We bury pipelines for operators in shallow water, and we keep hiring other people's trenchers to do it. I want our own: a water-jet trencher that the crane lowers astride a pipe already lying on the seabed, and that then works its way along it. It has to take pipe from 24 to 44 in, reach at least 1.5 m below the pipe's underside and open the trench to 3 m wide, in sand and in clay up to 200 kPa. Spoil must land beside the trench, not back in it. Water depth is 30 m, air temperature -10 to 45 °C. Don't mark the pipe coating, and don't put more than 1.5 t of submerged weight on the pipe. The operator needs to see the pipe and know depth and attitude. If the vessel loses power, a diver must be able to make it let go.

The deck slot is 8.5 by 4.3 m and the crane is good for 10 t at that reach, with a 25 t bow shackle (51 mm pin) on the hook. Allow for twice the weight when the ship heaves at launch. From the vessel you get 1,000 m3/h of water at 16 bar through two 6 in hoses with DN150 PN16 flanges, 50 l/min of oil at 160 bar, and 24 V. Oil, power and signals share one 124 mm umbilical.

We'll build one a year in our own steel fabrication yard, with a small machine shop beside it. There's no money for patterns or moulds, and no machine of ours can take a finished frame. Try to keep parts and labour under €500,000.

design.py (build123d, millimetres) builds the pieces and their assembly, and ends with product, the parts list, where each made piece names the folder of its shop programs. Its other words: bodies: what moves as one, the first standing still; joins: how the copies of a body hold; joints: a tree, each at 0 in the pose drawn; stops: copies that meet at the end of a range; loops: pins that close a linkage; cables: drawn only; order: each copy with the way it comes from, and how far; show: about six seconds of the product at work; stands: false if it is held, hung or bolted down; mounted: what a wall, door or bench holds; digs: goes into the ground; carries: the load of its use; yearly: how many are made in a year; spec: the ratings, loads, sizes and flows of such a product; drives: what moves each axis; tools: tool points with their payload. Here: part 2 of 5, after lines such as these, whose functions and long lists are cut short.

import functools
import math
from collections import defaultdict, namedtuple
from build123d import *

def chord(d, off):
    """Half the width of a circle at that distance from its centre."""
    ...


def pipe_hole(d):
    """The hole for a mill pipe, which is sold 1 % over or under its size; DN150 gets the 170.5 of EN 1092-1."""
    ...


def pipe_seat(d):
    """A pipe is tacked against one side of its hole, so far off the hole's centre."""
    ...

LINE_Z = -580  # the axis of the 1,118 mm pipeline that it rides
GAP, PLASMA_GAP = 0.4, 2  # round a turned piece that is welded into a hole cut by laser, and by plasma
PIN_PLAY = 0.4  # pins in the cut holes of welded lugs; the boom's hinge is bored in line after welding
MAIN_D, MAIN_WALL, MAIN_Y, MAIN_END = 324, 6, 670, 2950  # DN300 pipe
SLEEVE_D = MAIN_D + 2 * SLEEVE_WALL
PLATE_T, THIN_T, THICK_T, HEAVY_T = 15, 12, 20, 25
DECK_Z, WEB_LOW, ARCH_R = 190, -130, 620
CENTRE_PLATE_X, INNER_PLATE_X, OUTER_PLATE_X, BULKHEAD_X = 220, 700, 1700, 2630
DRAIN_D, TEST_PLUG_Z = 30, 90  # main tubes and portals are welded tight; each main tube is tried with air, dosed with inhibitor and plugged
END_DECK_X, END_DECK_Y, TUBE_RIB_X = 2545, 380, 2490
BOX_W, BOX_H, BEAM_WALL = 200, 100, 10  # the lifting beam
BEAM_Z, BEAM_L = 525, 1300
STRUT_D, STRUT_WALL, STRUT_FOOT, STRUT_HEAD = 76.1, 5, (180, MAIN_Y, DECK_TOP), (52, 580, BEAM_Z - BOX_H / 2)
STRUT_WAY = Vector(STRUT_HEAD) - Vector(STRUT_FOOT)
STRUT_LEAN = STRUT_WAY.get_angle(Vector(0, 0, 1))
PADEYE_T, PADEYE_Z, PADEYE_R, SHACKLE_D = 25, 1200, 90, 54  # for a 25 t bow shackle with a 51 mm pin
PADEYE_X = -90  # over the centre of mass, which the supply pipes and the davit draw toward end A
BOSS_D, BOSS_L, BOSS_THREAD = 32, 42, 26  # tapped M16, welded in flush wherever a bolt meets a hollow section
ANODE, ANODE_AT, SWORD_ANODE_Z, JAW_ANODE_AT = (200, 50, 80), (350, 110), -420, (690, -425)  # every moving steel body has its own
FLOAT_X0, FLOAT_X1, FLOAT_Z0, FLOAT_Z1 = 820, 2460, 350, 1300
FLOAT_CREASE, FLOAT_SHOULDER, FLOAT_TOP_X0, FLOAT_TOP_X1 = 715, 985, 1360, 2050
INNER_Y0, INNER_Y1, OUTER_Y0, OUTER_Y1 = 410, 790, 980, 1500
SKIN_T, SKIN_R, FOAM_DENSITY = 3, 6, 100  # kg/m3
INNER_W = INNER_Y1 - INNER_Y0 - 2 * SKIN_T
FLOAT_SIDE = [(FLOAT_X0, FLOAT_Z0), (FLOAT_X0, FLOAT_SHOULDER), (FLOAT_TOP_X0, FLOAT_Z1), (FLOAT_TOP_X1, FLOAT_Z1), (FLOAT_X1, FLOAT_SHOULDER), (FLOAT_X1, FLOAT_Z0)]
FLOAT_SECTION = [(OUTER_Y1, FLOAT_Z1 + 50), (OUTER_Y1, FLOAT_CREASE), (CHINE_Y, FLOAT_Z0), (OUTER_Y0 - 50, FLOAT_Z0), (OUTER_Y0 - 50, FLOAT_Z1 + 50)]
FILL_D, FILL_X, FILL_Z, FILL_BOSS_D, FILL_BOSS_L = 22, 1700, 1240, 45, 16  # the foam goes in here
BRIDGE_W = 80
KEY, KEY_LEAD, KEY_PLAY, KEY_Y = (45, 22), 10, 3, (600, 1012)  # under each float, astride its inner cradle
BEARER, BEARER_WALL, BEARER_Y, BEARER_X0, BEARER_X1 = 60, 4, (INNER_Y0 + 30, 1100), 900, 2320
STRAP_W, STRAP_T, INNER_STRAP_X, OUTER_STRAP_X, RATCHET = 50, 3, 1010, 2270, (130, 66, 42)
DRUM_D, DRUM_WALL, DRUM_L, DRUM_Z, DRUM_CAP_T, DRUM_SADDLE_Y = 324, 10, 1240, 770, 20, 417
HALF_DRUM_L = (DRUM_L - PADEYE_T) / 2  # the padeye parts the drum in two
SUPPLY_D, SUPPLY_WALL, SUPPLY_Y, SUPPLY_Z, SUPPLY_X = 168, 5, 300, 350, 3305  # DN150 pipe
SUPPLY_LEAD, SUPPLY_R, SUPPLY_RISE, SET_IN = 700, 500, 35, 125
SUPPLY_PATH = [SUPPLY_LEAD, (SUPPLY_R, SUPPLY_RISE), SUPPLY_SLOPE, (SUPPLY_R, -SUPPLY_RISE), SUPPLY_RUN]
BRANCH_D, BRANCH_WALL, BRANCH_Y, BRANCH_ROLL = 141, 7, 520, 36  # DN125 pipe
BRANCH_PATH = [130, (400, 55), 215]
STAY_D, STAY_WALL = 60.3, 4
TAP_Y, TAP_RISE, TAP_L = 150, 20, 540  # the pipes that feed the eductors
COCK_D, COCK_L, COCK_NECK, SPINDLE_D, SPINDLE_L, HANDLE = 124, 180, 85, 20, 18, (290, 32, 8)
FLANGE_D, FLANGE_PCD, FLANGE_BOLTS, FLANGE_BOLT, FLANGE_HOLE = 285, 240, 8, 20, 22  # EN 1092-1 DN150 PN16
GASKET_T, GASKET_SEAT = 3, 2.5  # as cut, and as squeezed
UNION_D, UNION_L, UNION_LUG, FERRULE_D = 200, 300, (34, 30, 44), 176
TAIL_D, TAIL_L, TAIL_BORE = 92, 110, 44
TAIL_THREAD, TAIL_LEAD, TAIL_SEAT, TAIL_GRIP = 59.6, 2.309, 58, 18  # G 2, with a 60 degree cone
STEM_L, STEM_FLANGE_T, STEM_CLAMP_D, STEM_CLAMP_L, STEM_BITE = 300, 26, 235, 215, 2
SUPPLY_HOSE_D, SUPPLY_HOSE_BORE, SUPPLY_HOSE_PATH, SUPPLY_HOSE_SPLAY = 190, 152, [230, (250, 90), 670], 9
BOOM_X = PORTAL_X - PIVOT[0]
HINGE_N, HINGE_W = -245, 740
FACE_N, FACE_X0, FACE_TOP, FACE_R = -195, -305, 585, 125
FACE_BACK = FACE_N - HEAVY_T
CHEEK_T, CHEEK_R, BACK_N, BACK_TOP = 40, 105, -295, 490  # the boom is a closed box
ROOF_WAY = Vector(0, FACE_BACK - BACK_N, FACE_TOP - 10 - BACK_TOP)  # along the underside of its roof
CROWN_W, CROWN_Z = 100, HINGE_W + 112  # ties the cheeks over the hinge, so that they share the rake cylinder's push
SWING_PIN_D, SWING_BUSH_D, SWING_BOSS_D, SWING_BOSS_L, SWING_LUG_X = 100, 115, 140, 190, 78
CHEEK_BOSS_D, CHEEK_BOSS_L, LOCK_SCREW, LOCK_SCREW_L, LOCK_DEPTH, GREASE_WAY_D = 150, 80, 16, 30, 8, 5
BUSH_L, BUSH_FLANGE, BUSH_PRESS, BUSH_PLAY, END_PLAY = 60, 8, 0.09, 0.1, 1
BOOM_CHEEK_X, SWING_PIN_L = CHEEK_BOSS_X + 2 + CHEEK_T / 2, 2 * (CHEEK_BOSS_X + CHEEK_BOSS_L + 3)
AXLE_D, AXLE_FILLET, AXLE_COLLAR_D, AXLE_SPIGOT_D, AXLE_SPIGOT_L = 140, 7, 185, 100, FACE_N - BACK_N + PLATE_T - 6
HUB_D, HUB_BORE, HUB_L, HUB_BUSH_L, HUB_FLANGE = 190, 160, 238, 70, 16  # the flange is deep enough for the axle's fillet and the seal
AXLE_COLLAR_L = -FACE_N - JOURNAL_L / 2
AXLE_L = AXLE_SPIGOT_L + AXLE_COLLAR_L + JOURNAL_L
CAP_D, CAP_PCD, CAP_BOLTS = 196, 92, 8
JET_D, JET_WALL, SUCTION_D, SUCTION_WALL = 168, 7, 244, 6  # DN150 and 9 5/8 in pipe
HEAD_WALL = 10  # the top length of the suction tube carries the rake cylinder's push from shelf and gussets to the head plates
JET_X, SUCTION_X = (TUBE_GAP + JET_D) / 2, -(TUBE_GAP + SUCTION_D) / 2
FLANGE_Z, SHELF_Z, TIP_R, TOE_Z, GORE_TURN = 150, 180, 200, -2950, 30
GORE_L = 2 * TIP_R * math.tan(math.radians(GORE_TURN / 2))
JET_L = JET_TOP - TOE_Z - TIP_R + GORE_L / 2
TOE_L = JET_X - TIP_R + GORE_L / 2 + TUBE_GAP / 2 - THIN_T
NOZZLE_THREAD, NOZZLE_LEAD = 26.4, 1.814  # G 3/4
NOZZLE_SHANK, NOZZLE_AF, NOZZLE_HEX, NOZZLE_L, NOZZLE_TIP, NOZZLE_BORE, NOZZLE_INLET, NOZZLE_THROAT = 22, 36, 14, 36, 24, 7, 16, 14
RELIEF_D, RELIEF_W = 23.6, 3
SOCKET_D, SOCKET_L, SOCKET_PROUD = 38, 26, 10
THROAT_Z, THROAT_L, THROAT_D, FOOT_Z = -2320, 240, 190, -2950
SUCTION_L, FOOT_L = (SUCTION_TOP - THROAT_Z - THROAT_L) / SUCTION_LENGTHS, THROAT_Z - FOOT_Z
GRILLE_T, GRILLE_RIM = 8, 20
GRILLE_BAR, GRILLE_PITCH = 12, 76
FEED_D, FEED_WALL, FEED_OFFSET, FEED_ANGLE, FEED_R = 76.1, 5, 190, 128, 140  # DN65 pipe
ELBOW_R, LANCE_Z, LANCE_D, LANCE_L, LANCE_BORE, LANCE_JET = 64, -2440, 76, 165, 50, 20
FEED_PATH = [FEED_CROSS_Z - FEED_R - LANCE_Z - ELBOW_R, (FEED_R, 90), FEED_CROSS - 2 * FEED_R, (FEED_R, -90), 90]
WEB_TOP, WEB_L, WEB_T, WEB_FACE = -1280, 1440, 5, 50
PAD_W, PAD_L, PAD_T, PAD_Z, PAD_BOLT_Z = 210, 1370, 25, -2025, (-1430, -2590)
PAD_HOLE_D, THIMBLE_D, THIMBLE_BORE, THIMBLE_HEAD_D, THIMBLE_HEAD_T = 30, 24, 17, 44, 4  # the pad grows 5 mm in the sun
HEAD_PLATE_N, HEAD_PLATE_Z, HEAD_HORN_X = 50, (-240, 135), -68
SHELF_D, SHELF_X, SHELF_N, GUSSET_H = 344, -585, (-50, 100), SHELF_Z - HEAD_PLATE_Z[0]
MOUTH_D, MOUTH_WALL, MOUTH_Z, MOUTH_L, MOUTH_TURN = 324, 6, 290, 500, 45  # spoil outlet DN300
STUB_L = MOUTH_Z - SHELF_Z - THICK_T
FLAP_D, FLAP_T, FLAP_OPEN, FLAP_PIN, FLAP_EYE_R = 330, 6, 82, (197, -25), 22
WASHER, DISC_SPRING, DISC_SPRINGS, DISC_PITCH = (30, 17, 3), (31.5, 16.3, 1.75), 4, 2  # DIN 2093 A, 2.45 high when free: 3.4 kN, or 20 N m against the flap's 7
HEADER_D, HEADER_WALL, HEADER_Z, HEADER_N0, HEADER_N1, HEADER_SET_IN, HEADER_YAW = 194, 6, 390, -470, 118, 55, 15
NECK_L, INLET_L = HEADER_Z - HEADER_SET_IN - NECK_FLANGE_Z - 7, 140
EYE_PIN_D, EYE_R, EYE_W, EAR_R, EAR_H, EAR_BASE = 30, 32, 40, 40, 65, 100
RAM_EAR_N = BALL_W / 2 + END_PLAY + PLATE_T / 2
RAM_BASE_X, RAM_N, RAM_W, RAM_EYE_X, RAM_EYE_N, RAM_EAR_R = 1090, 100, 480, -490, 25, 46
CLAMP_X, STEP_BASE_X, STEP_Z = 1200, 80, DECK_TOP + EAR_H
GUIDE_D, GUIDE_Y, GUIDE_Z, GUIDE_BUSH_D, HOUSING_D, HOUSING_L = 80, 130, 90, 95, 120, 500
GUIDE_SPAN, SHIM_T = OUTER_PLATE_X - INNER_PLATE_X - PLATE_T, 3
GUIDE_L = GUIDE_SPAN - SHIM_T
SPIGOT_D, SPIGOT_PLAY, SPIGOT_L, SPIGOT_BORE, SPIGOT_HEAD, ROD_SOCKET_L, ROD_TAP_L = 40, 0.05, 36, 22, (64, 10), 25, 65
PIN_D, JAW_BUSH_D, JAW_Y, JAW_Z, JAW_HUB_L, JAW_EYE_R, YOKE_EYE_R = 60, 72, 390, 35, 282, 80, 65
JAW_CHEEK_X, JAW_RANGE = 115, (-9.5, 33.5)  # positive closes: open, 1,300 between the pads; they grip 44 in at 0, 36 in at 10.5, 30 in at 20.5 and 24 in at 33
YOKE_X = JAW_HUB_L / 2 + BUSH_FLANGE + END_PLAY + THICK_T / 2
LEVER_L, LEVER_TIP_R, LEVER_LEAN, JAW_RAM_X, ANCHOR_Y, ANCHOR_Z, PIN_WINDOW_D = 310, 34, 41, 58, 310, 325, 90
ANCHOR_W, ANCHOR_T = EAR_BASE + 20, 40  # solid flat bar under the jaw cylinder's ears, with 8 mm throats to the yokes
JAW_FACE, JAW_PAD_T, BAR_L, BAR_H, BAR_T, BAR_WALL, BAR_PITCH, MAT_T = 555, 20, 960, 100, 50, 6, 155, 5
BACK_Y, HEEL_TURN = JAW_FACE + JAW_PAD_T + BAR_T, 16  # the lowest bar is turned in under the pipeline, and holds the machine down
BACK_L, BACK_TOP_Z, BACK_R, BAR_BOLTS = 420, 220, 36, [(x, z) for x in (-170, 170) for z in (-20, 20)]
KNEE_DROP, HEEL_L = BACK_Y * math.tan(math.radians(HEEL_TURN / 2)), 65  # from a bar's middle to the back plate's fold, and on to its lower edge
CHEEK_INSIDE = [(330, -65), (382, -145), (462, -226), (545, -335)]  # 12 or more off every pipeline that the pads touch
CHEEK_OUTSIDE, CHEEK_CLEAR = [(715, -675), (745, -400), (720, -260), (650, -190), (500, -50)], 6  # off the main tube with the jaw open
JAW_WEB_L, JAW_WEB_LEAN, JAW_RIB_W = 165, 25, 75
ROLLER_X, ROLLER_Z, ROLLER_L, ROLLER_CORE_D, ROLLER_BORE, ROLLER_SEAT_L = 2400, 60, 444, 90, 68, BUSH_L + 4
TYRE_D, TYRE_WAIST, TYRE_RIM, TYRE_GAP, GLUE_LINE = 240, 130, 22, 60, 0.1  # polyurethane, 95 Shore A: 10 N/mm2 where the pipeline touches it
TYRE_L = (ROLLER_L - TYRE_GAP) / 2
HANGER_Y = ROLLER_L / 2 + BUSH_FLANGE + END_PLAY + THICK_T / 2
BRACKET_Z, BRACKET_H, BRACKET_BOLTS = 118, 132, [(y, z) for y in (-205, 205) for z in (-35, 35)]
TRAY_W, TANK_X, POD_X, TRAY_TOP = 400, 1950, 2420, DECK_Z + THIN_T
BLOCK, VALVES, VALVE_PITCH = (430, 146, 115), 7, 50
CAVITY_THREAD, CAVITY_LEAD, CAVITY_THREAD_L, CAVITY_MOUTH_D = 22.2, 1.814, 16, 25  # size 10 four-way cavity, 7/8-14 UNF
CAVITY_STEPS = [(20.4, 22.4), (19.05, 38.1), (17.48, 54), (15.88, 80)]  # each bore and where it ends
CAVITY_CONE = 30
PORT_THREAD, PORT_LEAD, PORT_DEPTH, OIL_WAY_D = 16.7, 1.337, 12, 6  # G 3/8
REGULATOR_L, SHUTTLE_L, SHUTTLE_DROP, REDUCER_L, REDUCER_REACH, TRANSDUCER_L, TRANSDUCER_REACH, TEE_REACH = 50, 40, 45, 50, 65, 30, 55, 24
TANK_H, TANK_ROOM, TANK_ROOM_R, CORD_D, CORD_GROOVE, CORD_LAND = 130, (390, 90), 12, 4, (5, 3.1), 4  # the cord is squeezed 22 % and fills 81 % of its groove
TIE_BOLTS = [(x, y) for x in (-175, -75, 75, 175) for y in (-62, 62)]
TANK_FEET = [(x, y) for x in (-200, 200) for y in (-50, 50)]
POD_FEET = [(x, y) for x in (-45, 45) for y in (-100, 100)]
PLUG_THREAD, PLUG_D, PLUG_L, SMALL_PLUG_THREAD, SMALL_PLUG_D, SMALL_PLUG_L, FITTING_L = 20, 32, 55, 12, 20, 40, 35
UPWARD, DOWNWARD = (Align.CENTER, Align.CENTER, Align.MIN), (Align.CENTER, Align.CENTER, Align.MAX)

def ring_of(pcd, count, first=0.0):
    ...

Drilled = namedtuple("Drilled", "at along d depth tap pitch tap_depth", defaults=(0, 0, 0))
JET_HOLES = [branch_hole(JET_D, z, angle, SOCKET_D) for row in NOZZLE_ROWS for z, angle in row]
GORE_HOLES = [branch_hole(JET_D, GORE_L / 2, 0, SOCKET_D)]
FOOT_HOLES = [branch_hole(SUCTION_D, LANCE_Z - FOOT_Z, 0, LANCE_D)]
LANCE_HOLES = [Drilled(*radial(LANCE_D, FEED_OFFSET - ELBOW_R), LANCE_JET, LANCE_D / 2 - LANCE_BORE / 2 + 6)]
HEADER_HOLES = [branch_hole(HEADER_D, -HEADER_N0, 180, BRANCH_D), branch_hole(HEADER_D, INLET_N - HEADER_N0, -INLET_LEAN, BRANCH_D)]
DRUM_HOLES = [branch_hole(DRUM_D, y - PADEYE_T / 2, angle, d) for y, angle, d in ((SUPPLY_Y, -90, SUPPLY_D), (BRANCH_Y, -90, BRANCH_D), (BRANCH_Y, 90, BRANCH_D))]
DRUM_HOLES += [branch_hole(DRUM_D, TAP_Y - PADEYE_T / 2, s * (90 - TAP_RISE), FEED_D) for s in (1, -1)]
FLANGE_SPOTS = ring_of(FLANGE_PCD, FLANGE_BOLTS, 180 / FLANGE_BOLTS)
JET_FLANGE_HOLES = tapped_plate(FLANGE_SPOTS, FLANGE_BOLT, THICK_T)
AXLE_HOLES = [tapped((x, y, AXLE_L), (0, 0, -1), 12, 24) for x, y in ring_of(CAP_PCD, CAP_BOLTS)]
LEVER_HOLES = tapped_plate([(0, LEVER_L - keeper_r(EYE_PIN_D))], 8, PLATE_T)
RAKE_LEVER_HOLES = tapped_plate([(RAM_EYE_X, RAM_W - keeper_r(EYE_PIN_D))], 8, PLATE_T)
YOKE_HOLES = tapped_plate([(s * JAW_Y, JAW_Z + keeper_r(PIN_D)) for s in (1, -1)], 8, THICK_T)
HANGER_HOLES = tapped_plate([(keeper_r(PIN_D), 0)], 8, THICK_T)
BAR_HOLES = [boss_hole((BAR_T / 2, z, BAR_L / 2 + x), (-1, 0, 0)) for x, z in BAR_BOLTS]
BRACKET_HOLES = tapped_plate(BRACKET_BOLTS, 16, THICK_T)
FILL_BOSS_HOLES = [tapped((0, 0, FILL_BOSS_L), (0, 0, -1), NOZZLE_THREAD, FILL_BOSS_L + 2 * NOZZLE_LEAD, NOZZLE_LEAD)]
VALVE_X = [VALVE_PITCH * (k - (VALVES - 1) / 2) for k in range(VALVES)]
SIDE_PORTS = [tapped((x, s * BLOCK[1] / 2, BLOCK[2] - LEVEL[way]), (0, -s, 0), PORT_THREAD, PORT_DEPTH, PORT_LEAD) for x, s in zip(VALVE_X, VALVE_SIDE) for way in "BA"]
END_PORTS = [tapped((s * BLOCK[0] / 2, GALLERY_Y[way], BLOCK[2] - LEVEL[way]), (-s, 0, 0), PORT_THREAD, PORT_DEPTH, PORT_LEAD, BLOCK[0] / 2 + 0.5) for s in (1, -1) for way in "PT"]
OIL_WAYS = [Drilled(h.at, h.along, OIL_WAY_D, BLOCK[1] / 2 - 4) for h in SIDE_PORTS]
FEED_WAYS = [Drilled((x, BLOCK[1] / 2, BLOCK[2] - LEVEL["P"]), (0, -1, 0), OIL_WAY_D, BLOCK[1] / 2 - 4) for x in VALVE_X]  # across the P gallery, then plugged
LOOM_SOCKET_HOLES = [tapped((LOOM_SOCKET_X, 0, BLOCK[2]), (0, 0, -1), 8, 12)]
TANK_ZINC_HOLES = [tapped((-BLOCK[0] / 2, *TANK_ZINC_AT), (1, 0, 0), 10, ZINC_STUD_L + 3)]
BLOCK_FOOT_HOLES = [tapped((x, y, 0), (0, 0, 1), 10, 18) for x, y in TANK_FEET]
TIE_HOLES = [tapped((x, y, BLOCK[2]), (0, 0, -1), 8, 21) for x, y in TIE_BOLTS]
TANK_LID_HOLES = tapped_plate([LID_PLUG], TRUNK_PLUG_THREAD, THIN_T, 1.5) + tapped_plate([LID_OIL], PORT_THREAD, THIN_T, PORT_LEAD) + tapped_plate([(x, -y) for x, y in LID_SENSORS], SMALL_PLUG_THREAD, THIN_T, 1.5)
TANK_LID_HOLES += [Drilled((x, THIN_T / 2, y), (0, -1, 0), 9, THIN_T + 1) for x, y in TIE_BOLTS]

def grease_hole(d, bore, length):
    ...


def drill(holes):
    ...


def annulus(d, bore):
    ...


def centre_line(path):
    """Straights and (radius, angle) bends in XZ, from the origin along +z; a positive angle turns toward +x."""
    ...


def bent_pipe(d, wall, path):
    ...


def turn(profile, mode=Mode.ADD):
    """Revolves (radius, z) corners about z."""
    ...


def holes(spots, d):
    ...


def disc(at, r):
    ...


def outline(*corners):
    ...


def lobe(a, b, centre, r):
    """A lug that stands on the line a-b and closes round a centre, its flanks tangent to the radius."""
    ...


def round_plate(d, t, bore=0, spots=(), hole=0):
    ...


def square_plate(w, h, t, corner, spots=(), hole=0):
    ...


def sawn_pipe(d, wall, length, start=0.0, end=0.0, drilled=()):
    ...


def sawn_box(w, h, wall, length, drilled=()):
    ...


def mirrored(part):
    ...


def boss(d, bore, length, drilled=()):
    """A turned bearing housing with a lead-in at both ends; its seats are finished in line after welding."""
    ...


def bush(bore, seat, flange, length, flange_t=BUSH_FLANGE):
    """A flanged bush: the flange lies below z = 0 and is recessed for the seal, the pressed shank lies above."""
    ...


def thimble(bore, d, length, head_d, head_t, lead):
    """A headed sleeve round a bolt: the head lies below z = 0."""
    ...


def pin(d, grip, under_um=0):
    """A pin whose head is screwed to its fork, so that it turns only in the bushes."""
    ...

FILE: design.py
def make_lifting_strut():
    return sawn_pipe(STRUT_D, STRUT_WALL, STRUT_WAY.length, STRUT_LEAN, STRUT_LEAN)


def make_lifting_beam():
    return sawn_box(BOX_W, BOX_H, BEAM_WALL, BEAM_L)


def make_padeye():
    foot = BEAM_Z + BOX_H / 2 - DRUM_Z
    ring = DRUM_D / 2 + 60
    with BuildPart() as p:
        with BuildSketch(Plane.XZ):
            outline((-BOX_W / 2 - 20, foot), (BOX_W / 2 + 20, foot), (ring, -80), (ring, 60), (-ring, 60), (-ring, -80))
            lobe((-ring, 60), (ring, 60), (PADEYE_X, PADEYE_Z - DRUM_Z), PADEYE_R)
            holes([(0, 0)], DRUM_D - 2 * DRUM_WALL)
            holes([(PADEYE_X, PADEYE_Z - DRUM_Z)], SHACKLE_D)
        extrude(amount=PADEYE_T / 2, both=True)
    return p.part


def make_padeye_cheek():
    return round_plate(2 * PADEYE_R - 30, THICK_T, SHACKLE_D)


def make_drum_saddle():
    foot = BEAM_Z + BOX_H / 2 - DRUM_Z
    with BuildPart() as p:
        with BuildSketch(Plane.XZ):
            outline((-80, foot), (80, foot), (120, -120), (-120, -120))
            holes([(0, 0)], DRUM_D)
        extrude(amount=THIN_T / 2, both=True)
    return p.part


def make_tray():
    x0, x1 = OUTER_PLATE_X - PLATE_T / 2, BULKHEAD_X + PLATE_T / 2
    mid = (x0 + x1) / 2
    return square_plate(x1 - x0, TRAY_W, THIN_T, 15, [(TANK_X - mid + x, y) for x, y in TANK_FEET] + [(POD_X - mid + x, y) for x, y in POD_FEET], 12)


def make_roller_bracket():
    with BuildPart() as p:
        with BuildSketch(Plane.XZ):
            RectangleRounded(2 * HANGER_Y + 60, BRACKET_H, 10)
        extrude(amount=THICK_T / 2, both=True)
        drill(BRACKET_HOLES)
    return p.part


def make_roller_hanger():
    reach, mid = BULKHEAD_X - PLATE_T / 2 - THICK_T - ROLLER_X, BRACKET_Z - ROLLER_Z
    with BuildPart() as p:
        with BuildSketch(Plane.XZ):
            lobe((reach, mid - BRACKET_H / 2 + 8), (reach, mid + BRACKET_H / 2 - 8), (0, 0), 60)
            holes([(0, 0)], PIN_D + PIN_PLAY)
        extrude(amount=THICK_T / 2, both=True)
        drill(HANGER_HOLES)
    return p.part


def make_top_roller():
    """The steel core of an idle diabolo that runs on the pipeline's crown; its greased bushes lie close to the hangers."""
    outer, seat = ROLLER_CORE_D / 2, JAW_BUSH_D / 2
    end = [(ROLLER_BORE / 2, ROLLER_SEAT_L), (seat, ROLLER_SEAT_L), (seat, 1), (seat + 1, 0), (outer - 1, 0), (outer, 1)]
    with BuildPart() as p:
        turn([*end, *((r, ROLLER_L - z) for r, z in end[::-1])])
        drill(grease_hole(ROLLER_CORE_D, ROLLER_BORE, ROLLER_L))
    return p.part


def make_roller_tyre():
    """One cone of the diabolo, bonded to the core; the bush's flange backs it."""
    bore = ROLLER_CORE_D / 2 + GLUE_LINE
    with BuildPart() as p:
        turn([(bore, 0), (TYRE_WAIST / 2, 0), (TYRE_D / 2, TYRE_L - TYRE_RIM), (TYRE_D / 2, TYRE_L), (bore + 1, TYRE_L), (bore, TYRE_L - 1)])
    return p.part


def make_roller_pin():
    return pin(PIN_D, 2 * HANGER_Y + THICK_T)


def make_anode():
    with BuildPart() as p:
        Box(ANODE[0] + 60, 40, 5, align=UPWARD)
        with BuildSketch():
            RectangleRounded(ANODE[0], ANODE[2], 15)
        extrude(amount=ANODE[1], taper=8)
    return p.part


# ---- Water pipes on the frame


def make_half_drum():
    return sawn_pipe(DRUM_D, DRUM_WALL, HALF_DRUM_L, drilled=DRUM_HOLES)


def make_half_drum_mirrored():
    return mirrored(make_half_drum())


def make_drum_cap():
    return round_plate(DRUM_D, DRUM_CAP_T)


def make_supply_pipe():
    with BuildPart() as p:
        bent_pipe(SUPPLY_D, SUPPLY_WALL, SUPPLY_PATH)
    return p.part


def make_supply_saddle():
    with BuildPart() as p:
        with BuildSketch(Plane.XZ):
            edge = END_DECK_Y - 5
            outline((-edge, DECK_Z), (edge, DECK_Z), (edge, SUPPLY_Z - 50), (-edge, SUPPLY_Z - 50))
            holes([(s * SUPPLY_Y, SUPPLY_Z) for s in (1, -1)], SUPPLY_D)
        extrude(amount=PLATE_T / 2, both=True)
    return p.part


def make_supply_flange():
    return round_plate(FLANGE_D, THICK_T, pipe_hole(SUPPLY_D), FLANGE_SPOTS, FLANGE_HOLE)


def make_gasket():
    return round_plate(FLANGE_D, GASKET_T, JET_D, FLANGE_SPOTS, FLANGE_HOLE)


def make_branch_bend():
    with BuildPart() as p:
        bent_pipe(BRANCH_D, BRANCH_WALL, BRANCH_PATH)
    return p.part


BRANCH = Plane((SET_IN + 8, BRANCH_Y, DRUM_Z), x_dir=(0, math.sin(math.radians(BRANCH_ROLL)), math.cos(math.radians(BRANCH_ROLL))), z_dir=(1, 0, 0)).location
BRANCH_END = (BRANCH * Pos(centre_line(BRANCH_PATH) @ 1)).position
BRANCH_WAY = (BRANCH * Pos(centre_line(BRANCH_PATH) % 1)).position - BRANCH.position
STAY_MITRE = math.degrees(math.asin(BRANCH_WAY.Z))
STAY_TOP = BRANCH_END + BRANCH_WAY * ((MAIN_Y - BRANCH_END.Y) / BRANCH_WAY.Y) - Vector(0, 0, BRANCH_D / 2 / math.cos(math.radians(STAY_MITRE)))
STAY_L = STAY_TOP.Z - SLEEVE_D / 2


def make_branch_stay():
    return sawn_pipe(STAY_D, STAY_WALL, STAY_L, end=STAY_MITRE)


def make_tap_pipe():
    return sawn_pipe(FEED_D, FEED_WALL, TAP_L)


def spindle(play=0.0, mode=Mode.ADD):
    """A hand valve's spindle below z = 0, with the collar that keeps it in the body."""
    Cylinder(SPINDLE_D / 2 + play, SPINDLE_L + play, align=DOWNWARD, mode=mode)
    with Locations((0, 0, 2 - SPINDLE_L)):
        Cylinder(SPINDLE_D / 2 + 3 + play, 4 + 2 * play, mode=mode)


def make_ball_valve():
    """The spindle stands along x."""
    bore, end, body = FEED_D / 2 - FEED_WALL, FEED_D / 2, COCK_D / 2
    with BuildPart() as p:
        with Locations((bore, 0, COCK_L / 2)):
            Cylinder(SPINDLE_D, COCK_NECK - bore, rotation=(0, 90, 0), align=UPWARD)
        turn([(bore, 0), (end, 0), (end, 30), (body, 45), (body, COCK_L - 45), (end, COCK_L - 30), (end, COCK_L), (bore, COCK_L)])
        with Locations(Plane((COCK_NECK, 0, COCK_L / 2), z_dir=(1, 0, 0))):
            spindle(0.05, Mode.SUBTRACT)
    return p.part


def make_valve_handle():
    length, width, t = HANDLE
    with BuildPart() as p:
        spindle()
        with BuildSketch():
            with Locations((length / 2, 0)):
                SlotCenterToCenter(length, width)
        extrude(amount=t)
    return p.part


def make_hose_union():
    """Weld-on union with its three-lug nut and the swaged ferrule of a 5 in hose."""
    bore, sub, nut, ferrule = BRANCH_D / 2 - BRANCH_WALL, BRANCH_D / 2, UNION_D / 2, FERRULE_D / 2
    with BuildPart() as p:
        turn([(bore, 0), (sub, 0), (sub, 22), (nut - 8, 22), (nut, 30), (nut, 52), (nut - 6, 56), (nut, 60), (nut, 82), (nut - 8, 90), (sub + 6, 90), (sub + 6, 125), (ferrule, 130), (ferrule, UNION_L), (bore, UNION_L)])
        with Locations((0, 0, 56)), PolarLocations(nut + 7, 3):
            Box(*UNION_LUG)
    return p.part


def make_hose_nipple():
    bore, sub, shoulder = TAIL_BORE / 2, FEED_D / 2, TAIL_SEAT - TAIL_GRIP - 5
    with BuildPart() as p:
        turn([(bore, 0), (sub, 0), (sub, shoulder), (TAIL_THREAD / 2, shoulder), (TAIL_THREAD / 2, TAIL_SEAT), (bore, TAIL_SEAT)])
    return p.part


def make_hose_tail():
    """Swaged on the hose in the shop; its swivel nut screws on to the nipple, whose foot lies at z = 0."""
    bore, ferrule, nut = TAIL_BORE / 2, FEED_D / 2 + 3, TAIL_SEAT - TAIL_GRIP
    with BuildPart() as p:
        with BuildSketch(Plane.XY.offset(nut)):
            RegularPolygon(TAIL_D / 2, 6)
            Circle(TAIL_THREAD / 2, mode=Mode.SUBTRACT)
        extrude(amount=TAIL_GRIP + 8)
        turn([(bore, TAIL_SEAT), (ferrule - 4, TAIL_SEAT), (ferrule - 4, TAIL_SEAT + 12), (ferrule, TAIL_SEAT + 12), (ferrule, TAIL_L), (bore, TAIL_L)])
    return p.part


def make_hose_stem():
    """Flanged 6 in stem with the bolted two-piece clamp that grips the supply hose."""
    bore, stem, hose, clamp, start = SUPPLY_HOSE_BORE / 2 - 7, SUPPLY_HOSE_BORE / 2, SUPPLY_HOSE_D / 2, STEM_CLAMP_D / 2, STEM_L - STEM_CLAMP_L
    jaw = hose - STEM_BITE
    with BuildPart() as p:
        turn([(bore, 0), (FLANGE_D / 2, 0), (FLANGE_D / 2, STEM_FLANGE_T), (hose, STEM_FLANGE_T), (hose, start), (clamp, start), (clamp, STEM_L), (jaw, STEM_L), (jaw, start + 10), (stem, start + 10), (stem, STEM_L - 10), (bore, STEM_L - 10)])
        with Locations(*((0, s * (clamp + 4), start + 26 + 42 * k) for k in range(5) for s in (1, -1))):
            Cylinder(14, 90, rotation=(0, 90, 0))
        with Locations(*((x, y, 0) for x, y in FLANGE_SPOTS)):
            Cylinder(FLANGE_HOLE / 2, STEM_FLANGE_T, align=UPWARD, mode=Mode.SUBTRACT)
    return p.part


def make_supply_hose():
    with BuildPart() as p:
        bent_pipe(SUPPLY_HOSE_D, (SUPPLY_HOSE_D - SUPPLY_HOSE_BORE) / 2, SUPPLY_HOSE_PATH)
    return p.part


# ---- Boom


def make_boom_face():
    left, right = (BOOM_X + s * (BOOM_CHEEK_X + CHEEK_T / 2) for s in (-1, 1))
    with BuildPart() as p:
        with BuildSketch(Plane.XZ):
            outline((right, FACE_TOP), (left - 12, FACE_TOP), (FACE_X0, 520), (FACE_X0, 260), (left - 12, -FACE_R), (right, -FACE_R))
            Circle(FACE_R)
            holes([(0, 0)], AXLE_SPIGOT_D + GAP)
        extrude(amount=HEAVY_T / 2, both=True)
    return p.part


def make_boom_cheek():
    low, back, front, step = 10 - FACE_R, BACK_N - 40, FACE_N, FACE_TOP
    with BuildPart() as p:
        with BuildSketch(Plane.XZ):
            outline((FACE_BACK, low), (FACE_BACK, step), (back, step), (BACK_N, BACK_TOP + 10), (BACK_N, low))
            outline((back, step), (front, step), (HINGE_N + CHEEK_R, HINGE_W - 45), (HINGE_N + CHEEK_R, HINGE_W + 45), (HINGE_N + CROWN_W / 2 + 5, CROWN_Z),
                    (HINGE_N - CROWN_W / 2 - 5, CROWN_Z), (HINGE_N - CHEEK_R, HINGE_W + 45), (HINGE_N - CHEEK_R, HINGE_W - 45))
            holes([(HINGE_N, HINGE_W + (PLASMA_GAP - GAP) / 2)], CHEEK_BOSS_D + PLASMA_GAP)  # the boss lies in the bottom of its hole
        extrude(amount=CHEEK_T / 2, both=True)
    return p.part


def make_cheek_boss():
    return boss(CHEEK_BOSS_D, SWING_BUSH_D, CHEEK_BOSS_L)


def make_boom_back():
    left, right = (BOOM_X + s * (BOOM_CHEEK_X + CHEEK_T / 2 - 12) for s in (-1, 1))
    with BuildPart() as p:
        with BuildSketch(Plane.XZ):
            outline((left, 20 - FACE_R), (right, 20 - FACE_R), (right, BACK_TOP), (left, BACK_TOP))
            holes([(0, 0)], AXLE_SPIGOT_D + GAP)
        extrude(amount=PLATE_T / 2, both=True)
    return p.part


def make_boom_roof():
    """Closes the top of the box, from the back plate up to the face."""
    return square_plate(2 * BOOM_CHEEK_X - CHEEK_T, int(ROOF_WAY.length), PLATE_T, 3)


def make_boom_crown():
    return square_plate(2 * BOOM_CHEEK_X + CHEEK_T - 24, CROWN_W, THICK_T, 10)


def make_stub_axle():
    spigot, collar, r, step = AXLE_SPIGOT_D / 2, AXLE_COLLAR_D / 2, (AXLE_D - BUSH_PLAY) / 2, AXLE_SPIGOT_L + AXLE_COLLAR_L
    with BuildPart() as p:
        turn([(0, 0), (spigot - 1, 0), (spigot, 1), (spigot, AXLE_SPIGOT_L), (collar, AXLE_SPIGOT_L), (collar, step), (r, step), (r, AXLE_L - 3), (r - 1, AXLE_L), (0, AXLE_L)])
        fillet(p.edges().filter_by(GeomType.CIRCLE).filter_by_position(Axis.Z, step - 1, step + 1).sort_by(SortBy.RADIUS)[0], AXLE_FILLET)
        drill(AXLE_HOLES)
    return p.part


def make_axle_cap():
    return round_plate(CAP_D, PLATE_T, spots=ring_of(CAP_PCD, CAP_BOLTS), hole=13.5)


# ---- Sword


def make_jet_tube():
    return sawn_pipe(JET_D, JET_WALL, JET_L, end=GORE_TURN / 2, drilled=JET_HOLES)


def make_tip_gore():
    return sawn_pipe(JET_D, JET_WALL, GORE_L, -GORE_TURN / 2, GORE_TURN / 2, GORE_HOLES)


def make_toe_tube():
    return sawn_pipe(JET_D, JET_WALL, TOE_L, start=-GORE_TURN / 2)


def make_toe_cap():
    return round_plate(JET_D, THIN_T)


def make_nozzle_socket():
    with BuildPart() as p:
        extrude(annulus(SOCKET_D, NOZZLE_THREAD), amount=-SOCKET_L)
    return p.part


def make_nozzle():
    thread, flats = NOZZLE_THREAD / 2, NOZZLE_AF / 2
    with BuildPart() as p:
        with BuildSketch():
            RegularPolygon(flats, 6, major_radius=False)
        extrude(amount=NOZZLE_HEX)
        turn([(0, -NOZZLE_SHANK), (thread - 1.5, -NOZZLE_SHANK), (thread, 1.5 - NOZZLE_SHANK), (thread, -RELIEF_W), (RELIEF_D / 2, -RELIEF_W), (RELIEF_D / 2, 0), (flats - 1, 0),
              (flats - 1, NOZZLE_L - 12), (NOZZLE_TIP / 2, NOZZLE_L), (0, NOZZLE_L)])
        drill([Drilled((0, 0, -NOZZLE_SHANK), (0, 0, 1), d, depth) for d, depth in ((NOZZLE_INLET, NOZZLE_SHANK + NOZZLE_L - NOZZLE_THROAT), (NOZZLE_BORE, NOZZLE_SHANK + NOZZLE_L))])
    return p.part


def make_jet_flange():
    with BuildPart() as p:
        extrude(Plane.XZ * annulus(FLANGE_D, pipe_hole(JET_D)), amount=THICK_T / 2, both=True)
        drill(JET_FLANGE_HOLES)
    return p.part


def make_suction_tube():
    return sawn_pipe(SUCTION_D, SUCTION_WALL, SUCTION_L)


def make_suction_head():
    return sawn_pipe(SUCTION_D, HEAD_WALL, SUCTION_L)


def make_eductor_throat():
    outer, bore, throat = SUCTION_D / 2, SUCTION_D / 2 - SUCTION_WALL, THROAT_D / 2
    with BuildPart() as p:
        turn([(bore, 0), (outer, 0), (outer, THROAT_L), (bore, THROAT_L), (throat, 100), (throat, 60)])
    return p.part


def make_suction_foot():
    return sawn_pipe(SUCTION_D, SUCTION_WALL, FOOT_L, drilled=FOOT_HOLES)


def make_inlet_grille():
    """Its rim stands out round the suction foot, up to the toe's cap."""
    with BuildPart() as p:
        with BuildSketch(Plane.XZ):
            Circle(SUCTION_D / 2 + GRILLE_RIM)
            split(bisect_by=Plane.YZ.offset(SUCTION_D / 2), keep=Keep.BOTTOM)
            Circle(SUCTION_D / 2 - 14, mode=Mode.SUBTRACT)
            with GridLocations(GRILLE_PITCH, 0, 2, 1):
                Rectangle(GRILLE_BAR, 2 * chord(SUCTION_D - 14, GRILLE_PITCH / 2))
        extrude(amount=GRILLE_T / 2, both=True)
    return p.part


def make_eductor_lance():
    """Takes the feed water to the middle of the suction tube and fires it up through the throat."""
    outer, bore = LANCE_D / 2, LANCE_BORE / 2
    with BuildPart() as p:
        turn([(outer - FEED_WALL, 0), (outer, 0), (outer, LANCE_L - 4), (outer - 4, LANCE_L), (0, LANCE_L), (0, LANCE_L - 15), (bore, LANCE_L - 15), (bore, 25)])
        drill(LANCE_HOLES)
    return p.part


def make_feed_elbow():
    with BuildPart() as p:
        bent_pipe(FEED_D, FEED_WALL, [(ELBOW_R, 90)])
    return p.part


def make_feed_pipe():
    with BuildPart() as p:
        bent_pipe(FEED_D, FEED_WALL, FEED_PATH)
    return p.part


def make_feed_clip():
    with BuildPart() as p:
        with BuildSketch(Plane.XZ):
            outline((SUCTION_D / 2 - 20, -30), (FEED_OFFSET - 15, -30), (FEED_OFFSET - 15, 30), (SUCTION_D / 2 - 20, 30))
            holes([(0, 0)], SUCTION_D)
            holes([(FEED_OFFSET, 0)], FEED_D)
        extrude(amount=THIN_T / 2, both=True)
    return p.part


def between_tubes(n):
    """Where a plate whose inner face lies so far off the sword's middle meets the suction tube and the jet tube."""
    return SUCTION_X + chord(SUCTION_D, n), JET_X - chord(JET_D, n)


def make_sword_web():
    """One lies on each side; its edges rest on the two tubes, whose curves open a groove for the weld."""
    x0, x1 = between_tubes(WEB_FACE - WEB_T)
    with BuildPart() as p:
        with BuildSketch(Plane.XZ):
            outline((x0, WEB_TOP - WEB_L), (x1, WEB_TOP - WEB_L), (x1, WEB_TOP), (x0, WEB_TOP))
            holes([(0, z) for z in PAD_BOLT_Z], BOSS_D + GAP)
        extrude(amount=WEB_T / 2, both=True)
    return p.part


def make_guard_pad():
    return square_plate(PAD_W, PAD_L, PAD_T, 25, [(0, z - PAD_Z) for z in PAD_BOLT_Z], PAD_HOLE_D)


def make_pad_thimble():
    """Carries the bolt's preload past the plastic."""
    return thimble(THIMBLE_BORE, THIMBLE_D, PAD_T, THIMBLE_HEAD_D, THIMBLE_HEAD_T, 0.5)


def make_tie_plate():
    with BuildPart() as p:
        with BuildSketch(Plane.XZ):
            outline((SUCTION_X + 30, -140), (JET_X - 20, -110), (JET_X - 20, 110), (SUCTION_X + 30, 140))
            holes([(SUCTION_X, 0)], SUCTION_D)
            holes([(JET_X, 0)], JET_D)
            holes([(0, 0)], DRAIN_D)
        extrude(amount=THIN_T / 2, both=True)
    return p.part


def make_head_plate():
    """Its horn rises to the shelf, which pushes on it directly."""
    x0, x1 = between_tubes(HEAD_PLATE_N)
    with BuildPart() as p:
        with BuildSketch(Plane.XZ):
            outline((x0, HEAD_PLATE_Z[0]), (x1, HEAD_PLATE_Z[0]), (x1, HEAD_PLATE_Z[1]), (0, HEAD_PLATE_Z[1]), (HEAD_HORN_X, SHELF_Z), (x0, SHELF_Z))
            holes([(0, 0)], HUB_D + GAP)
        extrude(amount=THIN_T / 2, both=True)
    return p.part


def make_sword_hub():
    return boss(HUB_D, HUB_BORE, HUB_L, grease_hole(HUB_D, HUB_BORE, HUB_L))


def make_hub_bush():
    return bush(AXLE_D, HUB_BORE, AXLE_COLLAR_D, HUB_BUSH_L, HUB_FLANGE)


def make_head_shelf():
    with BuildPart() as p:
        with BuildSketch(Plane.XZ):
            lobe((SHELF_X, SHELF_N[0]), (SHELF_X, SHELF_N[1]), (SUCTION_X, 0), SHELF_D / 2)
            holes([(SUCTION_X + pipe_seat(SUCTION_D), 0)], pipe_hole(SUCTION_D))
        extrude(amount=THICK_T / 2, both=True)
    return p.part


LEVER_N = (RAM_EYE_N - RAM_EAR_N, RAM_EYE_N + RAM_EAR_N)
GUSSET_ROOT = [SUCTION_X - chord(SUCTION_D, abs(n) - THIN_T / 2) for n in LEVER_N]


def make_shelf_gusset():
    """One stands under each rake lever."""
    root = GUSSET_ROOT[0]
    with BuildPart() as p:
        with BuildSketch(Plane.XZ):
            outline((root, SHELF_Z - 15), (root - 15, SHELF_Z), (SHELF_X + 15, SHELF_Z), (SHELF_X + 15, SHELF_Z - 25), (root - 25, SHELF_Z - GUSSET_H), (root, SHELF_Z - GUSSET_H))
        extrude(amount=THIN_T / 2, both=True)
    return p.part

def make_rake_lever():
    foot = SHELF_Z + THICK_T
    with BuildPart() as p:
        with BuildSketch(Plane.XZ):
            lobe((SHELF_X + 12, foot), (SUCTION_X - MOUTH_D / 2 - 20, foot), (RAM_EYE_X, RAM_W), RAM_EAR_R)
            holes([(RAM_EYE_X, RAM_W)], EYE_PIN_D + PIN_PLAY)
        extrude(amount=PLATE_T / 2, both=True)
        drill(RAKE_LEVER_HOLES)
    return p.part


def make_mouth_stub():
    return sawn_pipe(MOUTH_D, MOUTH_WALL, STUB_L, end=-MOUTH_TURN / 2)


def make_spoil_mouth():
    return sawn_pipe(MOUTH_D, MOUTH_WALL, MOUTH_L, start=MOUTH_TURN / 2)


def make_flap_lug():
    root = chord(MOUTH_D, THIN_T / 2)
    with BuildPart() as p:
        with BuildSketch(Plane.XZ):
            lobe((root, -95), (root, -8), FLAP_PIN, FLAP_EYE_R)
            holes([FLAP_PIN], 16.5)
        extrude(amount=THIN_T / 2, both=True)
    return p.part


def make_flap():
    return round_plate(FLAP_D, FLAP_T)


def make_flap_tongue():
    """Drawn shut; its heel meets the mouth when the flap stands open."""
    x, z = FLAP_PIN
    heel = [Vector(MOUTH_D / 2 - x, 0, back).rotate(Axis.Y, -FLAP_OPEN) + Vector(x, 0, z) for back in (-62, -45)]
    with BuildPart() as p:
        with BuildSketch(Plane.XZ):
            outline((20, FLAP_T), (FLAP_D / 2 + 3, FLAP_T), (x - FLAP_EYE_R, z), (x - 12, z - 18), (heel[1].X, heel[1].Z), (heel[0].X, heel[0].Z), (x + 12, FLAP_T + 14), (x - 12, FLAP_T + 30), (20, FLAP_T + 14))
            disc(FLAP_PIN, FLAP_EYE_R)
            holes([FLAP_PIN], 16.5)
        extrude(amount=THIN_T / 2, both=True)
    return p.part


def make_flap_washer():
    with BuildPart() as p:
        extrude(annulus(*WASHER[:2]), amount=WASHER[2])
    return p.part


def make_flap_spring():
    """Disc springs in series, as the nut presses them."""
    outer, inner, t = DISC_SPRING[0] / 2, DISC_SPRING[1] / 2, DISC_SPRING[2]
    with BuildPart() as p:
        for k in range(DISC_SPRINGS):
            low, high, cone = k * DISC_PITCH, (k + 1) * DISC_PITCH, DISC_PITCH - t
            foot, head, way = (inner, outer, 1.5) if k % 2 == 0 else (outer, inner, -1.5)
            turn([(foot, low), (foot + way, low), (head, low + cone), (head, high), (head - way, high), (foot, high - cone)])
    return p.part


def make_header():
    return sawn_pipe(HEADER_D, HEADER_WALL, HEADER_N1 - HEADER_N0, drilled=HEADER_HOLES)


def make_header_mirrored():
    return mirrored(make_header())


def make_header_cap():
    return round_plate(HEADER_D, THIN_T)


def make_header_neck():
    return sawn_pipe(BRANCH_D, BRANCH_WALL, NECK_L)


def make_header_inlet():
    return sawn_pipe(BRANCH_D, BRANCH_WALL, INLET_L)


def make_neck_flange():
    return round_plate(FLANGE_D, THICK_T, pipe_hole(BRANCH_D), FLANGE_SPOTS, FLANGE_HOLE)


# ---- Clamps


LEVER = Pos(0, JAW_Y, JAW_Z) * Rot(LEVER_LEAN, 0, 0)
LEVER_TIP = (LEVER * Pos(JAW_RAM_X, 0, LEVER_L)).position


def make_yoke():
    """The cylinders' pins go in through its windows."""
    top, low, edge = ANCHOR_Z + EAR_H + ANCHOR_T + 12, GUIDE_Z - HOUSING_D / 2 - 18, ANCHOR_Y + EAR_BASE / 2 + 28
    half = [(JAW_Y - 130, low), (JAW_Y - YOKE_EYE_R, JAW_Z - YOKE_EYE_R), (JAW_Y + YOKE_EYE_R, JAW_Z - YOKE_EYE_R), (JAW_Y + YOKE_EYE_R, JAW_Z + 40), (edge, STEP_Z - 40), (edge, top), (2 * ANCHOR_Y - edge, top), (110, STEP_Z + 70)]
    with BuildPart() as p:
        with BuildSketch(Plane.XZ) as s:
            outline(*half, *((-y, z) for y, z in half[::-1]))
            fillet(s.vertices(), 25)
            holes([(s * GUIDE_Y, GUIDE_Z) for s in (1, -1)], HOUSING_D + GAP)
            holes([(s * JAW_Y, JAW_Z) for s in (1, -1)], PIN_D + PIN_PLAY)
            holes([(s * y, z) for y, z in ((ANCHOR_Y, ANCHOR_Z), (LEVER_TIP.Y, LEVER_TIP.Z)) for s in (1, -1)], PIN_WINDOW_D)
        extrude(amount=THICK_T / 2, both=True)
        drill(YOKE_HOLES)
    return p.part


def make_guide_housing():
    return boss(HOUSING_D, GUIDE_BUSH_D, HOUSING_L, grease_hole(HOUSING_D, GUIDE_BUSH_D, HOUSING_L))


def make_guide_bush():
    return bush(GUIDE_D, GUIDE_BUSH_D, HOUSING_D - 8, BUSH_L)


def make_clamp_bush():
    return bush(PIN_D, JAW_BUSH_D, HOUSING_D - 20, BUSH_L)


def make_guide_rod():
    with BuildPart() as p:
        Cylinder((GUIDE_D - BUSH_PLAY) / 2, GUIDE_L, align=UPWARD)
        chamfer(p.edges().filter_by(GeomType.CIRCLE), 2)
        with Locations(Plane.XY.offset(GUIDE_L), -Plane.XY):
            CounterBoreHole(10, SPIGOT_D / 2, ROD_SOCKET_L, ROD_TAP_L)
    return p.part


def make_rod_spigot():
    return thimble(SPIGOT_BORE, SPIGOT_D - SPIGOT_PLAY, SPIGOT_L, *SPIGOT_HEAD, 1)


def make_rod_shim():
    """Chosen from 1 to 5 thick, to suit the frame as welded."""
    return round_plate(GUIDE_D, SHIM_T, SPIGOT_D + 1)


def make_anchor_bar():
    with BuildPart() as p:
        Box(ANCHOR_W, ANCHOR_T, 2 * YOKE_X - THICK_T, align=UPWARD)
    return p.part


def make_jaw_pin():
    return pin(PIN_D, 2 * YOKE_X + THICK_T)


def make_jaw_hub():
    return boss(HOUSING_D, JAW_BUSH_D, JAW_HUB_L, grease_hole(HOUSING_D, JAW_BUSH_D, JAW_HUB_L))


HEEL = Pos(0, 0, LINE_Z) * Rot(-HEEL_TURN, 0, 0)
BAR_SEATS = [Pos(0, 0, LINE_Z + BAR_PITCH), Pos(0, 0, LINE_Z), HEEL]  # each bar lies along +y of its seat


def back_line(off):
    """The top edge, the fold and the lower edge of a jaw's back plate as (y, z), so far behind its inner face."""
    y = BACK_Y + off
    low = (HEEL * Pos(0, y, -HEEL_L)).position
    return [(y, LINE_Z + BACK_TOP_Z), (y, LINE_Z - y * math.tan(math.radians(HEEL_TURN / 2))), (low.Y, low.Z)]


def make_jaw_cheek():
    """Reaches from the hub between pipeline and main tube to the back plate."""
    (back, top), fold, toe = back_line(THIN_T)
    pivot = Vector(JAW_Y, JAW_Z)
    tube = pivot + (Vector(MAIN_Y, 0) - pivot).rotate(Axis.Z, JAW_RANGE[0])
    with BuildPart() as p:
        with BuildSketch(Plane.XZ):
            outline(*CHEEK_INSIDE, (BACK_Y - 10, top + 8), (back, top + 8), fold, toe, back_line(THIN_T + 50)[2], *CHEEK_OUTSIDE)
            lobe(CHEEK_INSIDE[0], CHEEK_OUTSIDE[-1], (JAW_Y, JAW_Z), JAW_EYE_R)
            holes([(tube.X, tube.Y)], MAIN_D + 2 * CHEEK_CLEAR)
            holes([(JAW_Y, JAW_Z)], HOUSING_D + GAP)
        extrude(amount=HEAVY_T / 2, both=True)
    return p.part


def make_jaw_web():
    """Joins the two cheeks along their necks, so that they share the pull along the pipeline."""
    return square_plate(2 * JAW_CHEEK_X - HEAVY_T, JAW_WEB_L, THIN_T, 3)


def make_jaw_rib():
    return square_plate(2 * JAW_CHEEK_X - HEAVY_T, JAW_RIB_W, THIN_T, 3)


def make_jaw_lever():
    with BuildPart() as p:
        with BuildSketch(Plane.XZ):
            lobe((-JAW_EYE_R, 0), (JAW_EYE_R, 0), (0, LEVER_L), LEVER_TIP_R)
            Circle(JAW_EYE_R)
            holes([(0, 0)], HOUSING_D + GAP)
            holes([(0, LEVER_L)], EYE_PIN_D + PIN_PLAY)
        extrude(amount=PLATE_T / 2, both=True)
        drill(LEVER_HOLES)
    return p.part


def make_jaw_back():
    with BuildPart() as p:
        with BuildSketch(Plane.YZ) as s:
            outline(*back_line(0), *back_line(THIN_T)[::-1])
            for off in (0, THIN_T):
                fillet(s.vertices().sort_by_distance(back_line(off)[1])[0], BACK_R + off)
        extrude(amount=BACK_L / 2, both=True)
        with Locations(*(seat * Pos(x, BACK_Y + THIN_T, z) * Rot(-90, 0, 0) for seat in BAR_SEATS for x, z in BAR_BOLTS)):
            Hole(9, THIN_T + 1)
    return p.part


def make_jaw_mat():
    """Lines the back plate between the upper bars."""
    return square_plate(BACK_L, BAR_PITCH - BAR_H - 2, MAT_T, 5)


KNEE_MAT_H = int(KNEE_DROP - BAR_H / 2 - 3)


def make_knee_mat():
    """One lines the back plate on each side of its fold."""
    return square_plate(BACK_L, KNEE_MAT_H, MAT_T, 5)


def make_jaw_bar():
    return sawn_box(BAR_T, BAR_H, BAR_WALL, BAR_L, BAR_HOLES)


def make_jaw_pad():
    return square_plate(BAR_L + 30, BAR_H, JAW_PAD_T, 10)


# ---- Floats: welded aluminium skins, filled in a jig with closed-cell foam, which bears the depth: 4.6 m3, whose lift no leak or failure can take away


def float_side(inset=0.0):
    """The side view of a float, less an inset, with the radii of the roof's bends."""
    with BuildSketch(Plane.XZ) as s:
        outline(*FLOAT_SIDE)
        if inset:
            offset(amount=-inset, kind=Kind.INTERSECTION)
        fillet(s.vertices().filter_by(lambda v: v.Y > FLOAT_CREASE), SKIN_R + SKIN_T - inset)
    return s.sketch


def float_section(inset=0.0):
    """The outer float's side, chine and floor seen from the end, less an inset."""
    with BuildSketch(Plane.YZ) as s:
        outline(*FLOAT_SECTION)
        if inset:
            offset(amount=-inset, kind=Kind.INTERSECTION)
        fillet(s.vertices().filter_by(lambda v: v.X > OUTER_Y0 and v.Y < FLOAT_SHOULDER), SKIN_R + SKIN_T - inset)
    return s.sketch


def across(sketch, y0, y1, mode=Mode.ADD):
    extrude(sketch.moved(Pos(0, y0, 0)), amount=y1 - y0, dir=(0, 1, 0), mode=mode)


def lengthwise(sketch, mode=Mode.ADD):
    extrude(sketch, amount=FLOAT_X1 + 100, dir=(1, 0, 0), mode=mode)


def make_float_hull():
    with BuildPart() as p:
        across(float_side(), OUTER_Y0 + SKIN_T, OUTER_Y1 + 10)
        lengthwise(float_section(), Mode.INTERSECT)
        lengthwise(float_section(SKIN_T), Mode.SUBTRACT)
    return p.part


def make_float_hull_mirrored():
    return mirrored(make_float_hull())


def make_outer_roof():
    with BuildPart() as p:
        across(float_side(), OUTER_Y0 + SKIN_T, OUTER_Y1)
        across(float_side(SKIN_T), OUTER_Y0, OUTER_Y1 + 10, Mode.SUBTRACT)
        lengthwise(float_section(SKIN_T), Mode.INTERSECT)
    return p.part


def make_outer_roof_mirrored():
    return mirrored(make_outer_roof())


def make_float_side():
    with BuildPart() as p:
        across(float_side(), -SKIN_T / 2, SKIN_T / 2)
        with Locations(Plane((FILL_X, 0, FILL_Z), z_dir=(0, 1, 0))):
            Hole(FILL_D / 2)
    return p.part


def make_inner_roof():
    with BuildPart() as p:
        across(float_side(), -INNER_W / 2, INNER_W / 2)
        across(float_side(SKIN_T), -INNER_W, INNER_W, Mode.SUBTRACT)
        split(bisect_by=Plane.XY.offset(FLOAT_Z0 + SKIN_T))
    return p.part


def make_float_floor():
    with BuildPart() as p:
        Box(FLOAT_X1 - FLOAT_X0, SKIN_T, INNER_W)
    return p.part


def make_inner_foam():
    with BuildPart() as p:
        across(float_side(SKIN_T), -INNER_W / 2, INNER_W / 2)
    return p.part


def make_outer_foam():
    with BuildPart() as p:
        across(float_side(SKIN_T), OUTER_Y0 + SKIN_T, OUTER_Y1)
        lengthwise(float_section(SKIN_T), Mode.INTERSECT)
    return p.part


def make_float_key():
    with BuildPart() as p:
        with BuildSketch(Plane.XZ) as s:
            Rectangle(*KEY, align=(Align.CENTER, Align.MAX))
            chamfer(s.vertices().group_by(Axis.Y)[0], KEY_LEAD)
        extrude(amount=THIN_T / 2, both=True)
    return p.part


def make_float_bridge():
    """Keeps the two floats apart under a strap, in line with their roofs."""
    return square_plate(OUTER_Y0 - INNER_Y1, BRIDGE_W, THIN_T, 5)


def make_fill_boss():
    with BuildPart() as p:
        Cylinder(FILL_BOSS_D / 2, FILL_BOSS_L, align=UPWARD)
        drill(FILL_BOSS_HOLES)
    return p.part


def roof_at(x):
    """The point of a float's sloping roof at x, the way uphill, and the way out."""
    low, high = (Vector(a, 0, z) for a, z in (FLOAT_SIDE[1:3] if x < FLOAT_TOP_X0 else FLOAT_SIDE[4:2:-1]))
    uphill = (high - low).normalized()
    return low + uphill * ((x - low.X) / uphill.X), uphill, Vector(-uphill.Z, 0, uphill.X) * math.copysign(1, uphill.X)


def strap(x):
    """Endless webbing round both floats and under their bearers, with its ratchet on the chine."""
    low, (roof, _, out) = FLOAT_Z0 - BEARER, roof_at(x)
    with BuildPart() as p:
        for grow, mode in ((STRAP_T, Mode.ADD), (0, Mode.SUBTRACT)):
            with BuildPart(mode=mode):
                with BuildSketch(Plane.YZ.offset(x)):
                    outline((INNER_Y0, FLOAT_Z1), (INNER_Y0, low), (BEARER_Y[1] + BEARER / 2, low), (OUTER_Y1, FLOAT_CREASE), (OUTER_Y1, FLOAT_Z1))
                    if grow:
                        offset(amount=grow, kind=Kind.INTERSECTION)
                extrude(amount=STRAP_W / 2 + STRAP_T - grow, both=True)
                split(bisect_by=Plane(roof, z_dir=out).offset(grow), keep=Keep.BOTTOM)
        slope = Vector(0, OUTER_Y1 - BEARER_Y[1] - BEARER / 2, FLOAT_CREASE - low).normalized()
        with Locations(Plane(Vector(x, OUTER_Y1, FLOAT_CREASE) - slope * (RATCHET[0] / 2 + 15), x_dir=slope, z_dir=(0, slope.Z, -slope.Y)).offset(1)):
            Box(RATCHET[0], RATCHET[1], 18, align=UPWARD)
            with Locations((20, 0, RATCHET[2] / 2)):
                Cylinder(RATCHET[2] / 2, RATCHET[1] + 14, rotation=(90, 0, 0))
    return p.part


def make_inner_strap():
    return strap(INNER_STRAP_X)


def make_outer_strap():
    return strap(OUTER_STRAP_X)


# ---- Valve tanks and pod


def cone_depth(wide, narrow):
    return (wide - narrow) / 2 / math.tan(math.radians(CAVITY_CONE))


def make_valve_block():
    thread, minor = CAVITY_THREAD / 2, CAVITY_STEPS[0][0] / 2
    cavity = [(0, 0), (CAVITY_MOUTH_D / 2, 0), (thread, -cone_depth(CAVITY_MOUTH_D, CAVITY_THREAD)), (thread, -CAVITY_THREAD_L), (minor, -CAVITY_THREAD_L)]
    for (wide, depth), (narrow, floor) in zip(CAVITY_STEPS, CAVITY_STEPS[1:]):
        cavity += [(wide / 2, -depth), (narrow / 2, -depth - cone_depth(wide, narrow))]
    cavity += [(narrow / 2, -floor), (0, -floor)]
    with BuildPart() as p:
        Box(*BLOCK, align=UPWARD)
        for x in VALVE_X:
            with BuildPart(mode=Mode.PRIVATE) as form:
                turn(cavity)
            add(form.part.moved(Pos(x, 0, BLOCK[2])), mode=Mode.SUBTRACT)
        drill(TIE_HOLES + SIDE_PORTS + END_PORTS + OIL_WAYS + FEED_WAYS + LOOM_SOCKET_HOLES + TANK_ZINC_HOLES + BLOCK_FOOT_HOLES)
    return p.part


def tank_outline(grow):
    """The room in a valve tank, grown all round."""
    with BuildSketch() as s:
        RectangleRounded(TANK_ROOM[0] + 2 * grow, TANK_ROOM[1] + 2 * grow, TANK_ROOM_R + grow)
    return s.sketch


CORD_LINE = CORD_LAND + CORD_GROOVE[0] / 2


def make_tank_wall():
    """The tie bolts pass through it and draw it metal to metal on block and lid; a cord lies in a groove in each face."""
    with BuildPart() as p:
        Box(BLOCK[0], BLOCK[1], TANK_H, align=UPWARD)
        extrude(tank_outline(0), amount=TANK_H, mode=Mode.SUBTRACT)
        groove = tank_outline(CORD_LAND + CORD_GROOVE[0]) - tank_outline(CORD_LAND)
        for z in (0, TANK_H - CORD_GROOVE[1]):
            extrude(groove.moved(Pos(0, 0, z)), amount=CORD_GROOVE[1], dir=(0, 0, 1), mode=Mode.SUBTRACT)
        with Locations(*((x, y, TANK_H) for x, y in TIE_BOLTS)):
            Hole(4.5)
    return p.part


def make_tank_seal():
    line = tank_outline(CORD_LINE).wire()
    with BuildPart() as p:
        with BuildSketch(Plane(line @ 0, z_dir=line % 0)):
            Circle(CORD_D / 2)
        sweep(path=line)
    return p.part


def make_tank_lid():
    with BuildPart() as p:
        with BuildSketch(Plane.XZ):
            RectangleRounded(BLOCK[0], BLOCK[1], 3)
        extrude(amount=THIN_T / 2, both=True)
        drill(TANK_LID_HOLES)
    return p.part


def make_solenoid_valve():
    """Each land of its stepped cage carries a seal; the oil passes round the waists between them."""
    waist, stud_l = 7, CAVITY_THREAD_L - 3
    cage = [(CAVITY_THREAD / 2, 0), (CAVITY_THREAD / 2, -stud_l), (waist, -stud_l)]
    for (_, top), (d, _) in zip(CAVITY_STEPS, CAVITY_STEPS[1:]):
        cage += [(waist, -top - 2), (d / 2 - 0.03, -top - 2), (d / 2 - 0.03, -top - 8), (waist, -top - 8)]
    with BuildPart() as p:
        turn([*cage, (0, -top - 8), (0, 110), (9, 110), (9, 101), (20, 101), (20, 58), (12, 58), (12, 55), (20, 55), (20, 12), (14, 12), (14, 0)])
    return p.part


def make_expander_plug():
    with BuildPart() as p:
        Cylinder(OIL_WAY_D / 2 + 0.02, 7, align=DOWNWARD)
    return p.part


def screwed_fitting(thread, length, d, height, bore=0):
    with BuildPart() as p:
        Cylinder(thread / 2, length, align=DOWNWARD)
        with BuildSketch():
            RegularPolygon(d / 2 * 0.87, 6, major_radius=False)
        extrude(amount=10)
        Cylinder(d / 2 * 0.8, height, align=UPWARD)
        if bore:
            Hole(bore / 2)
    return p.part


def make_hose_fitting():
    return screwed_fitting(PORT_THREAD, PORT_DEPTH - 2, 26, FITTING_L, 10)


def make_flow_regulator():
    """Meters both ways, and has the hose on its end."""
    with BuildPart() as p:
        add(screwed_fitting(PORT_THREAD, PORT_DEPTH - 2, 26, REGULATOR_L, 6))
        with Locations((0, 0, 22)):
            Cylinder(14, 16)
    return p.part


def banjo(length, arm_d, reach):
    """Stands in a port and takes the next fitting in its end; its arm, drawn along +x, points any way without turning the screw."""
    Cylinder(PORT_THREAD / 2, PORT_DEPTH - 2, align=DOWNWARD)
    Cylinder(14, length, align=UPWARD)
    with Locations((0, 0, length / 2)):
        Cylinder(arm_d / 2, reach, rotation=(0, 90, 0), align=UPWARD)
    with Locations((0, 0, length)):
        Hole(PORT_THREAD / 2, PORT_DEPTH)


def make_shuttle_valve():
    """The release line passes through the tee on its arm."""
    with BuildPart() as p:
        banjo(SHUTTLE_L, 16, SHUTTLE_DROP)
        with Locations((SHUTTLE_DROP, 0, SHUTTLE_L / 2)):
            Cylinder(9, 30, rotation=(90, 0, 0))
    return p.part
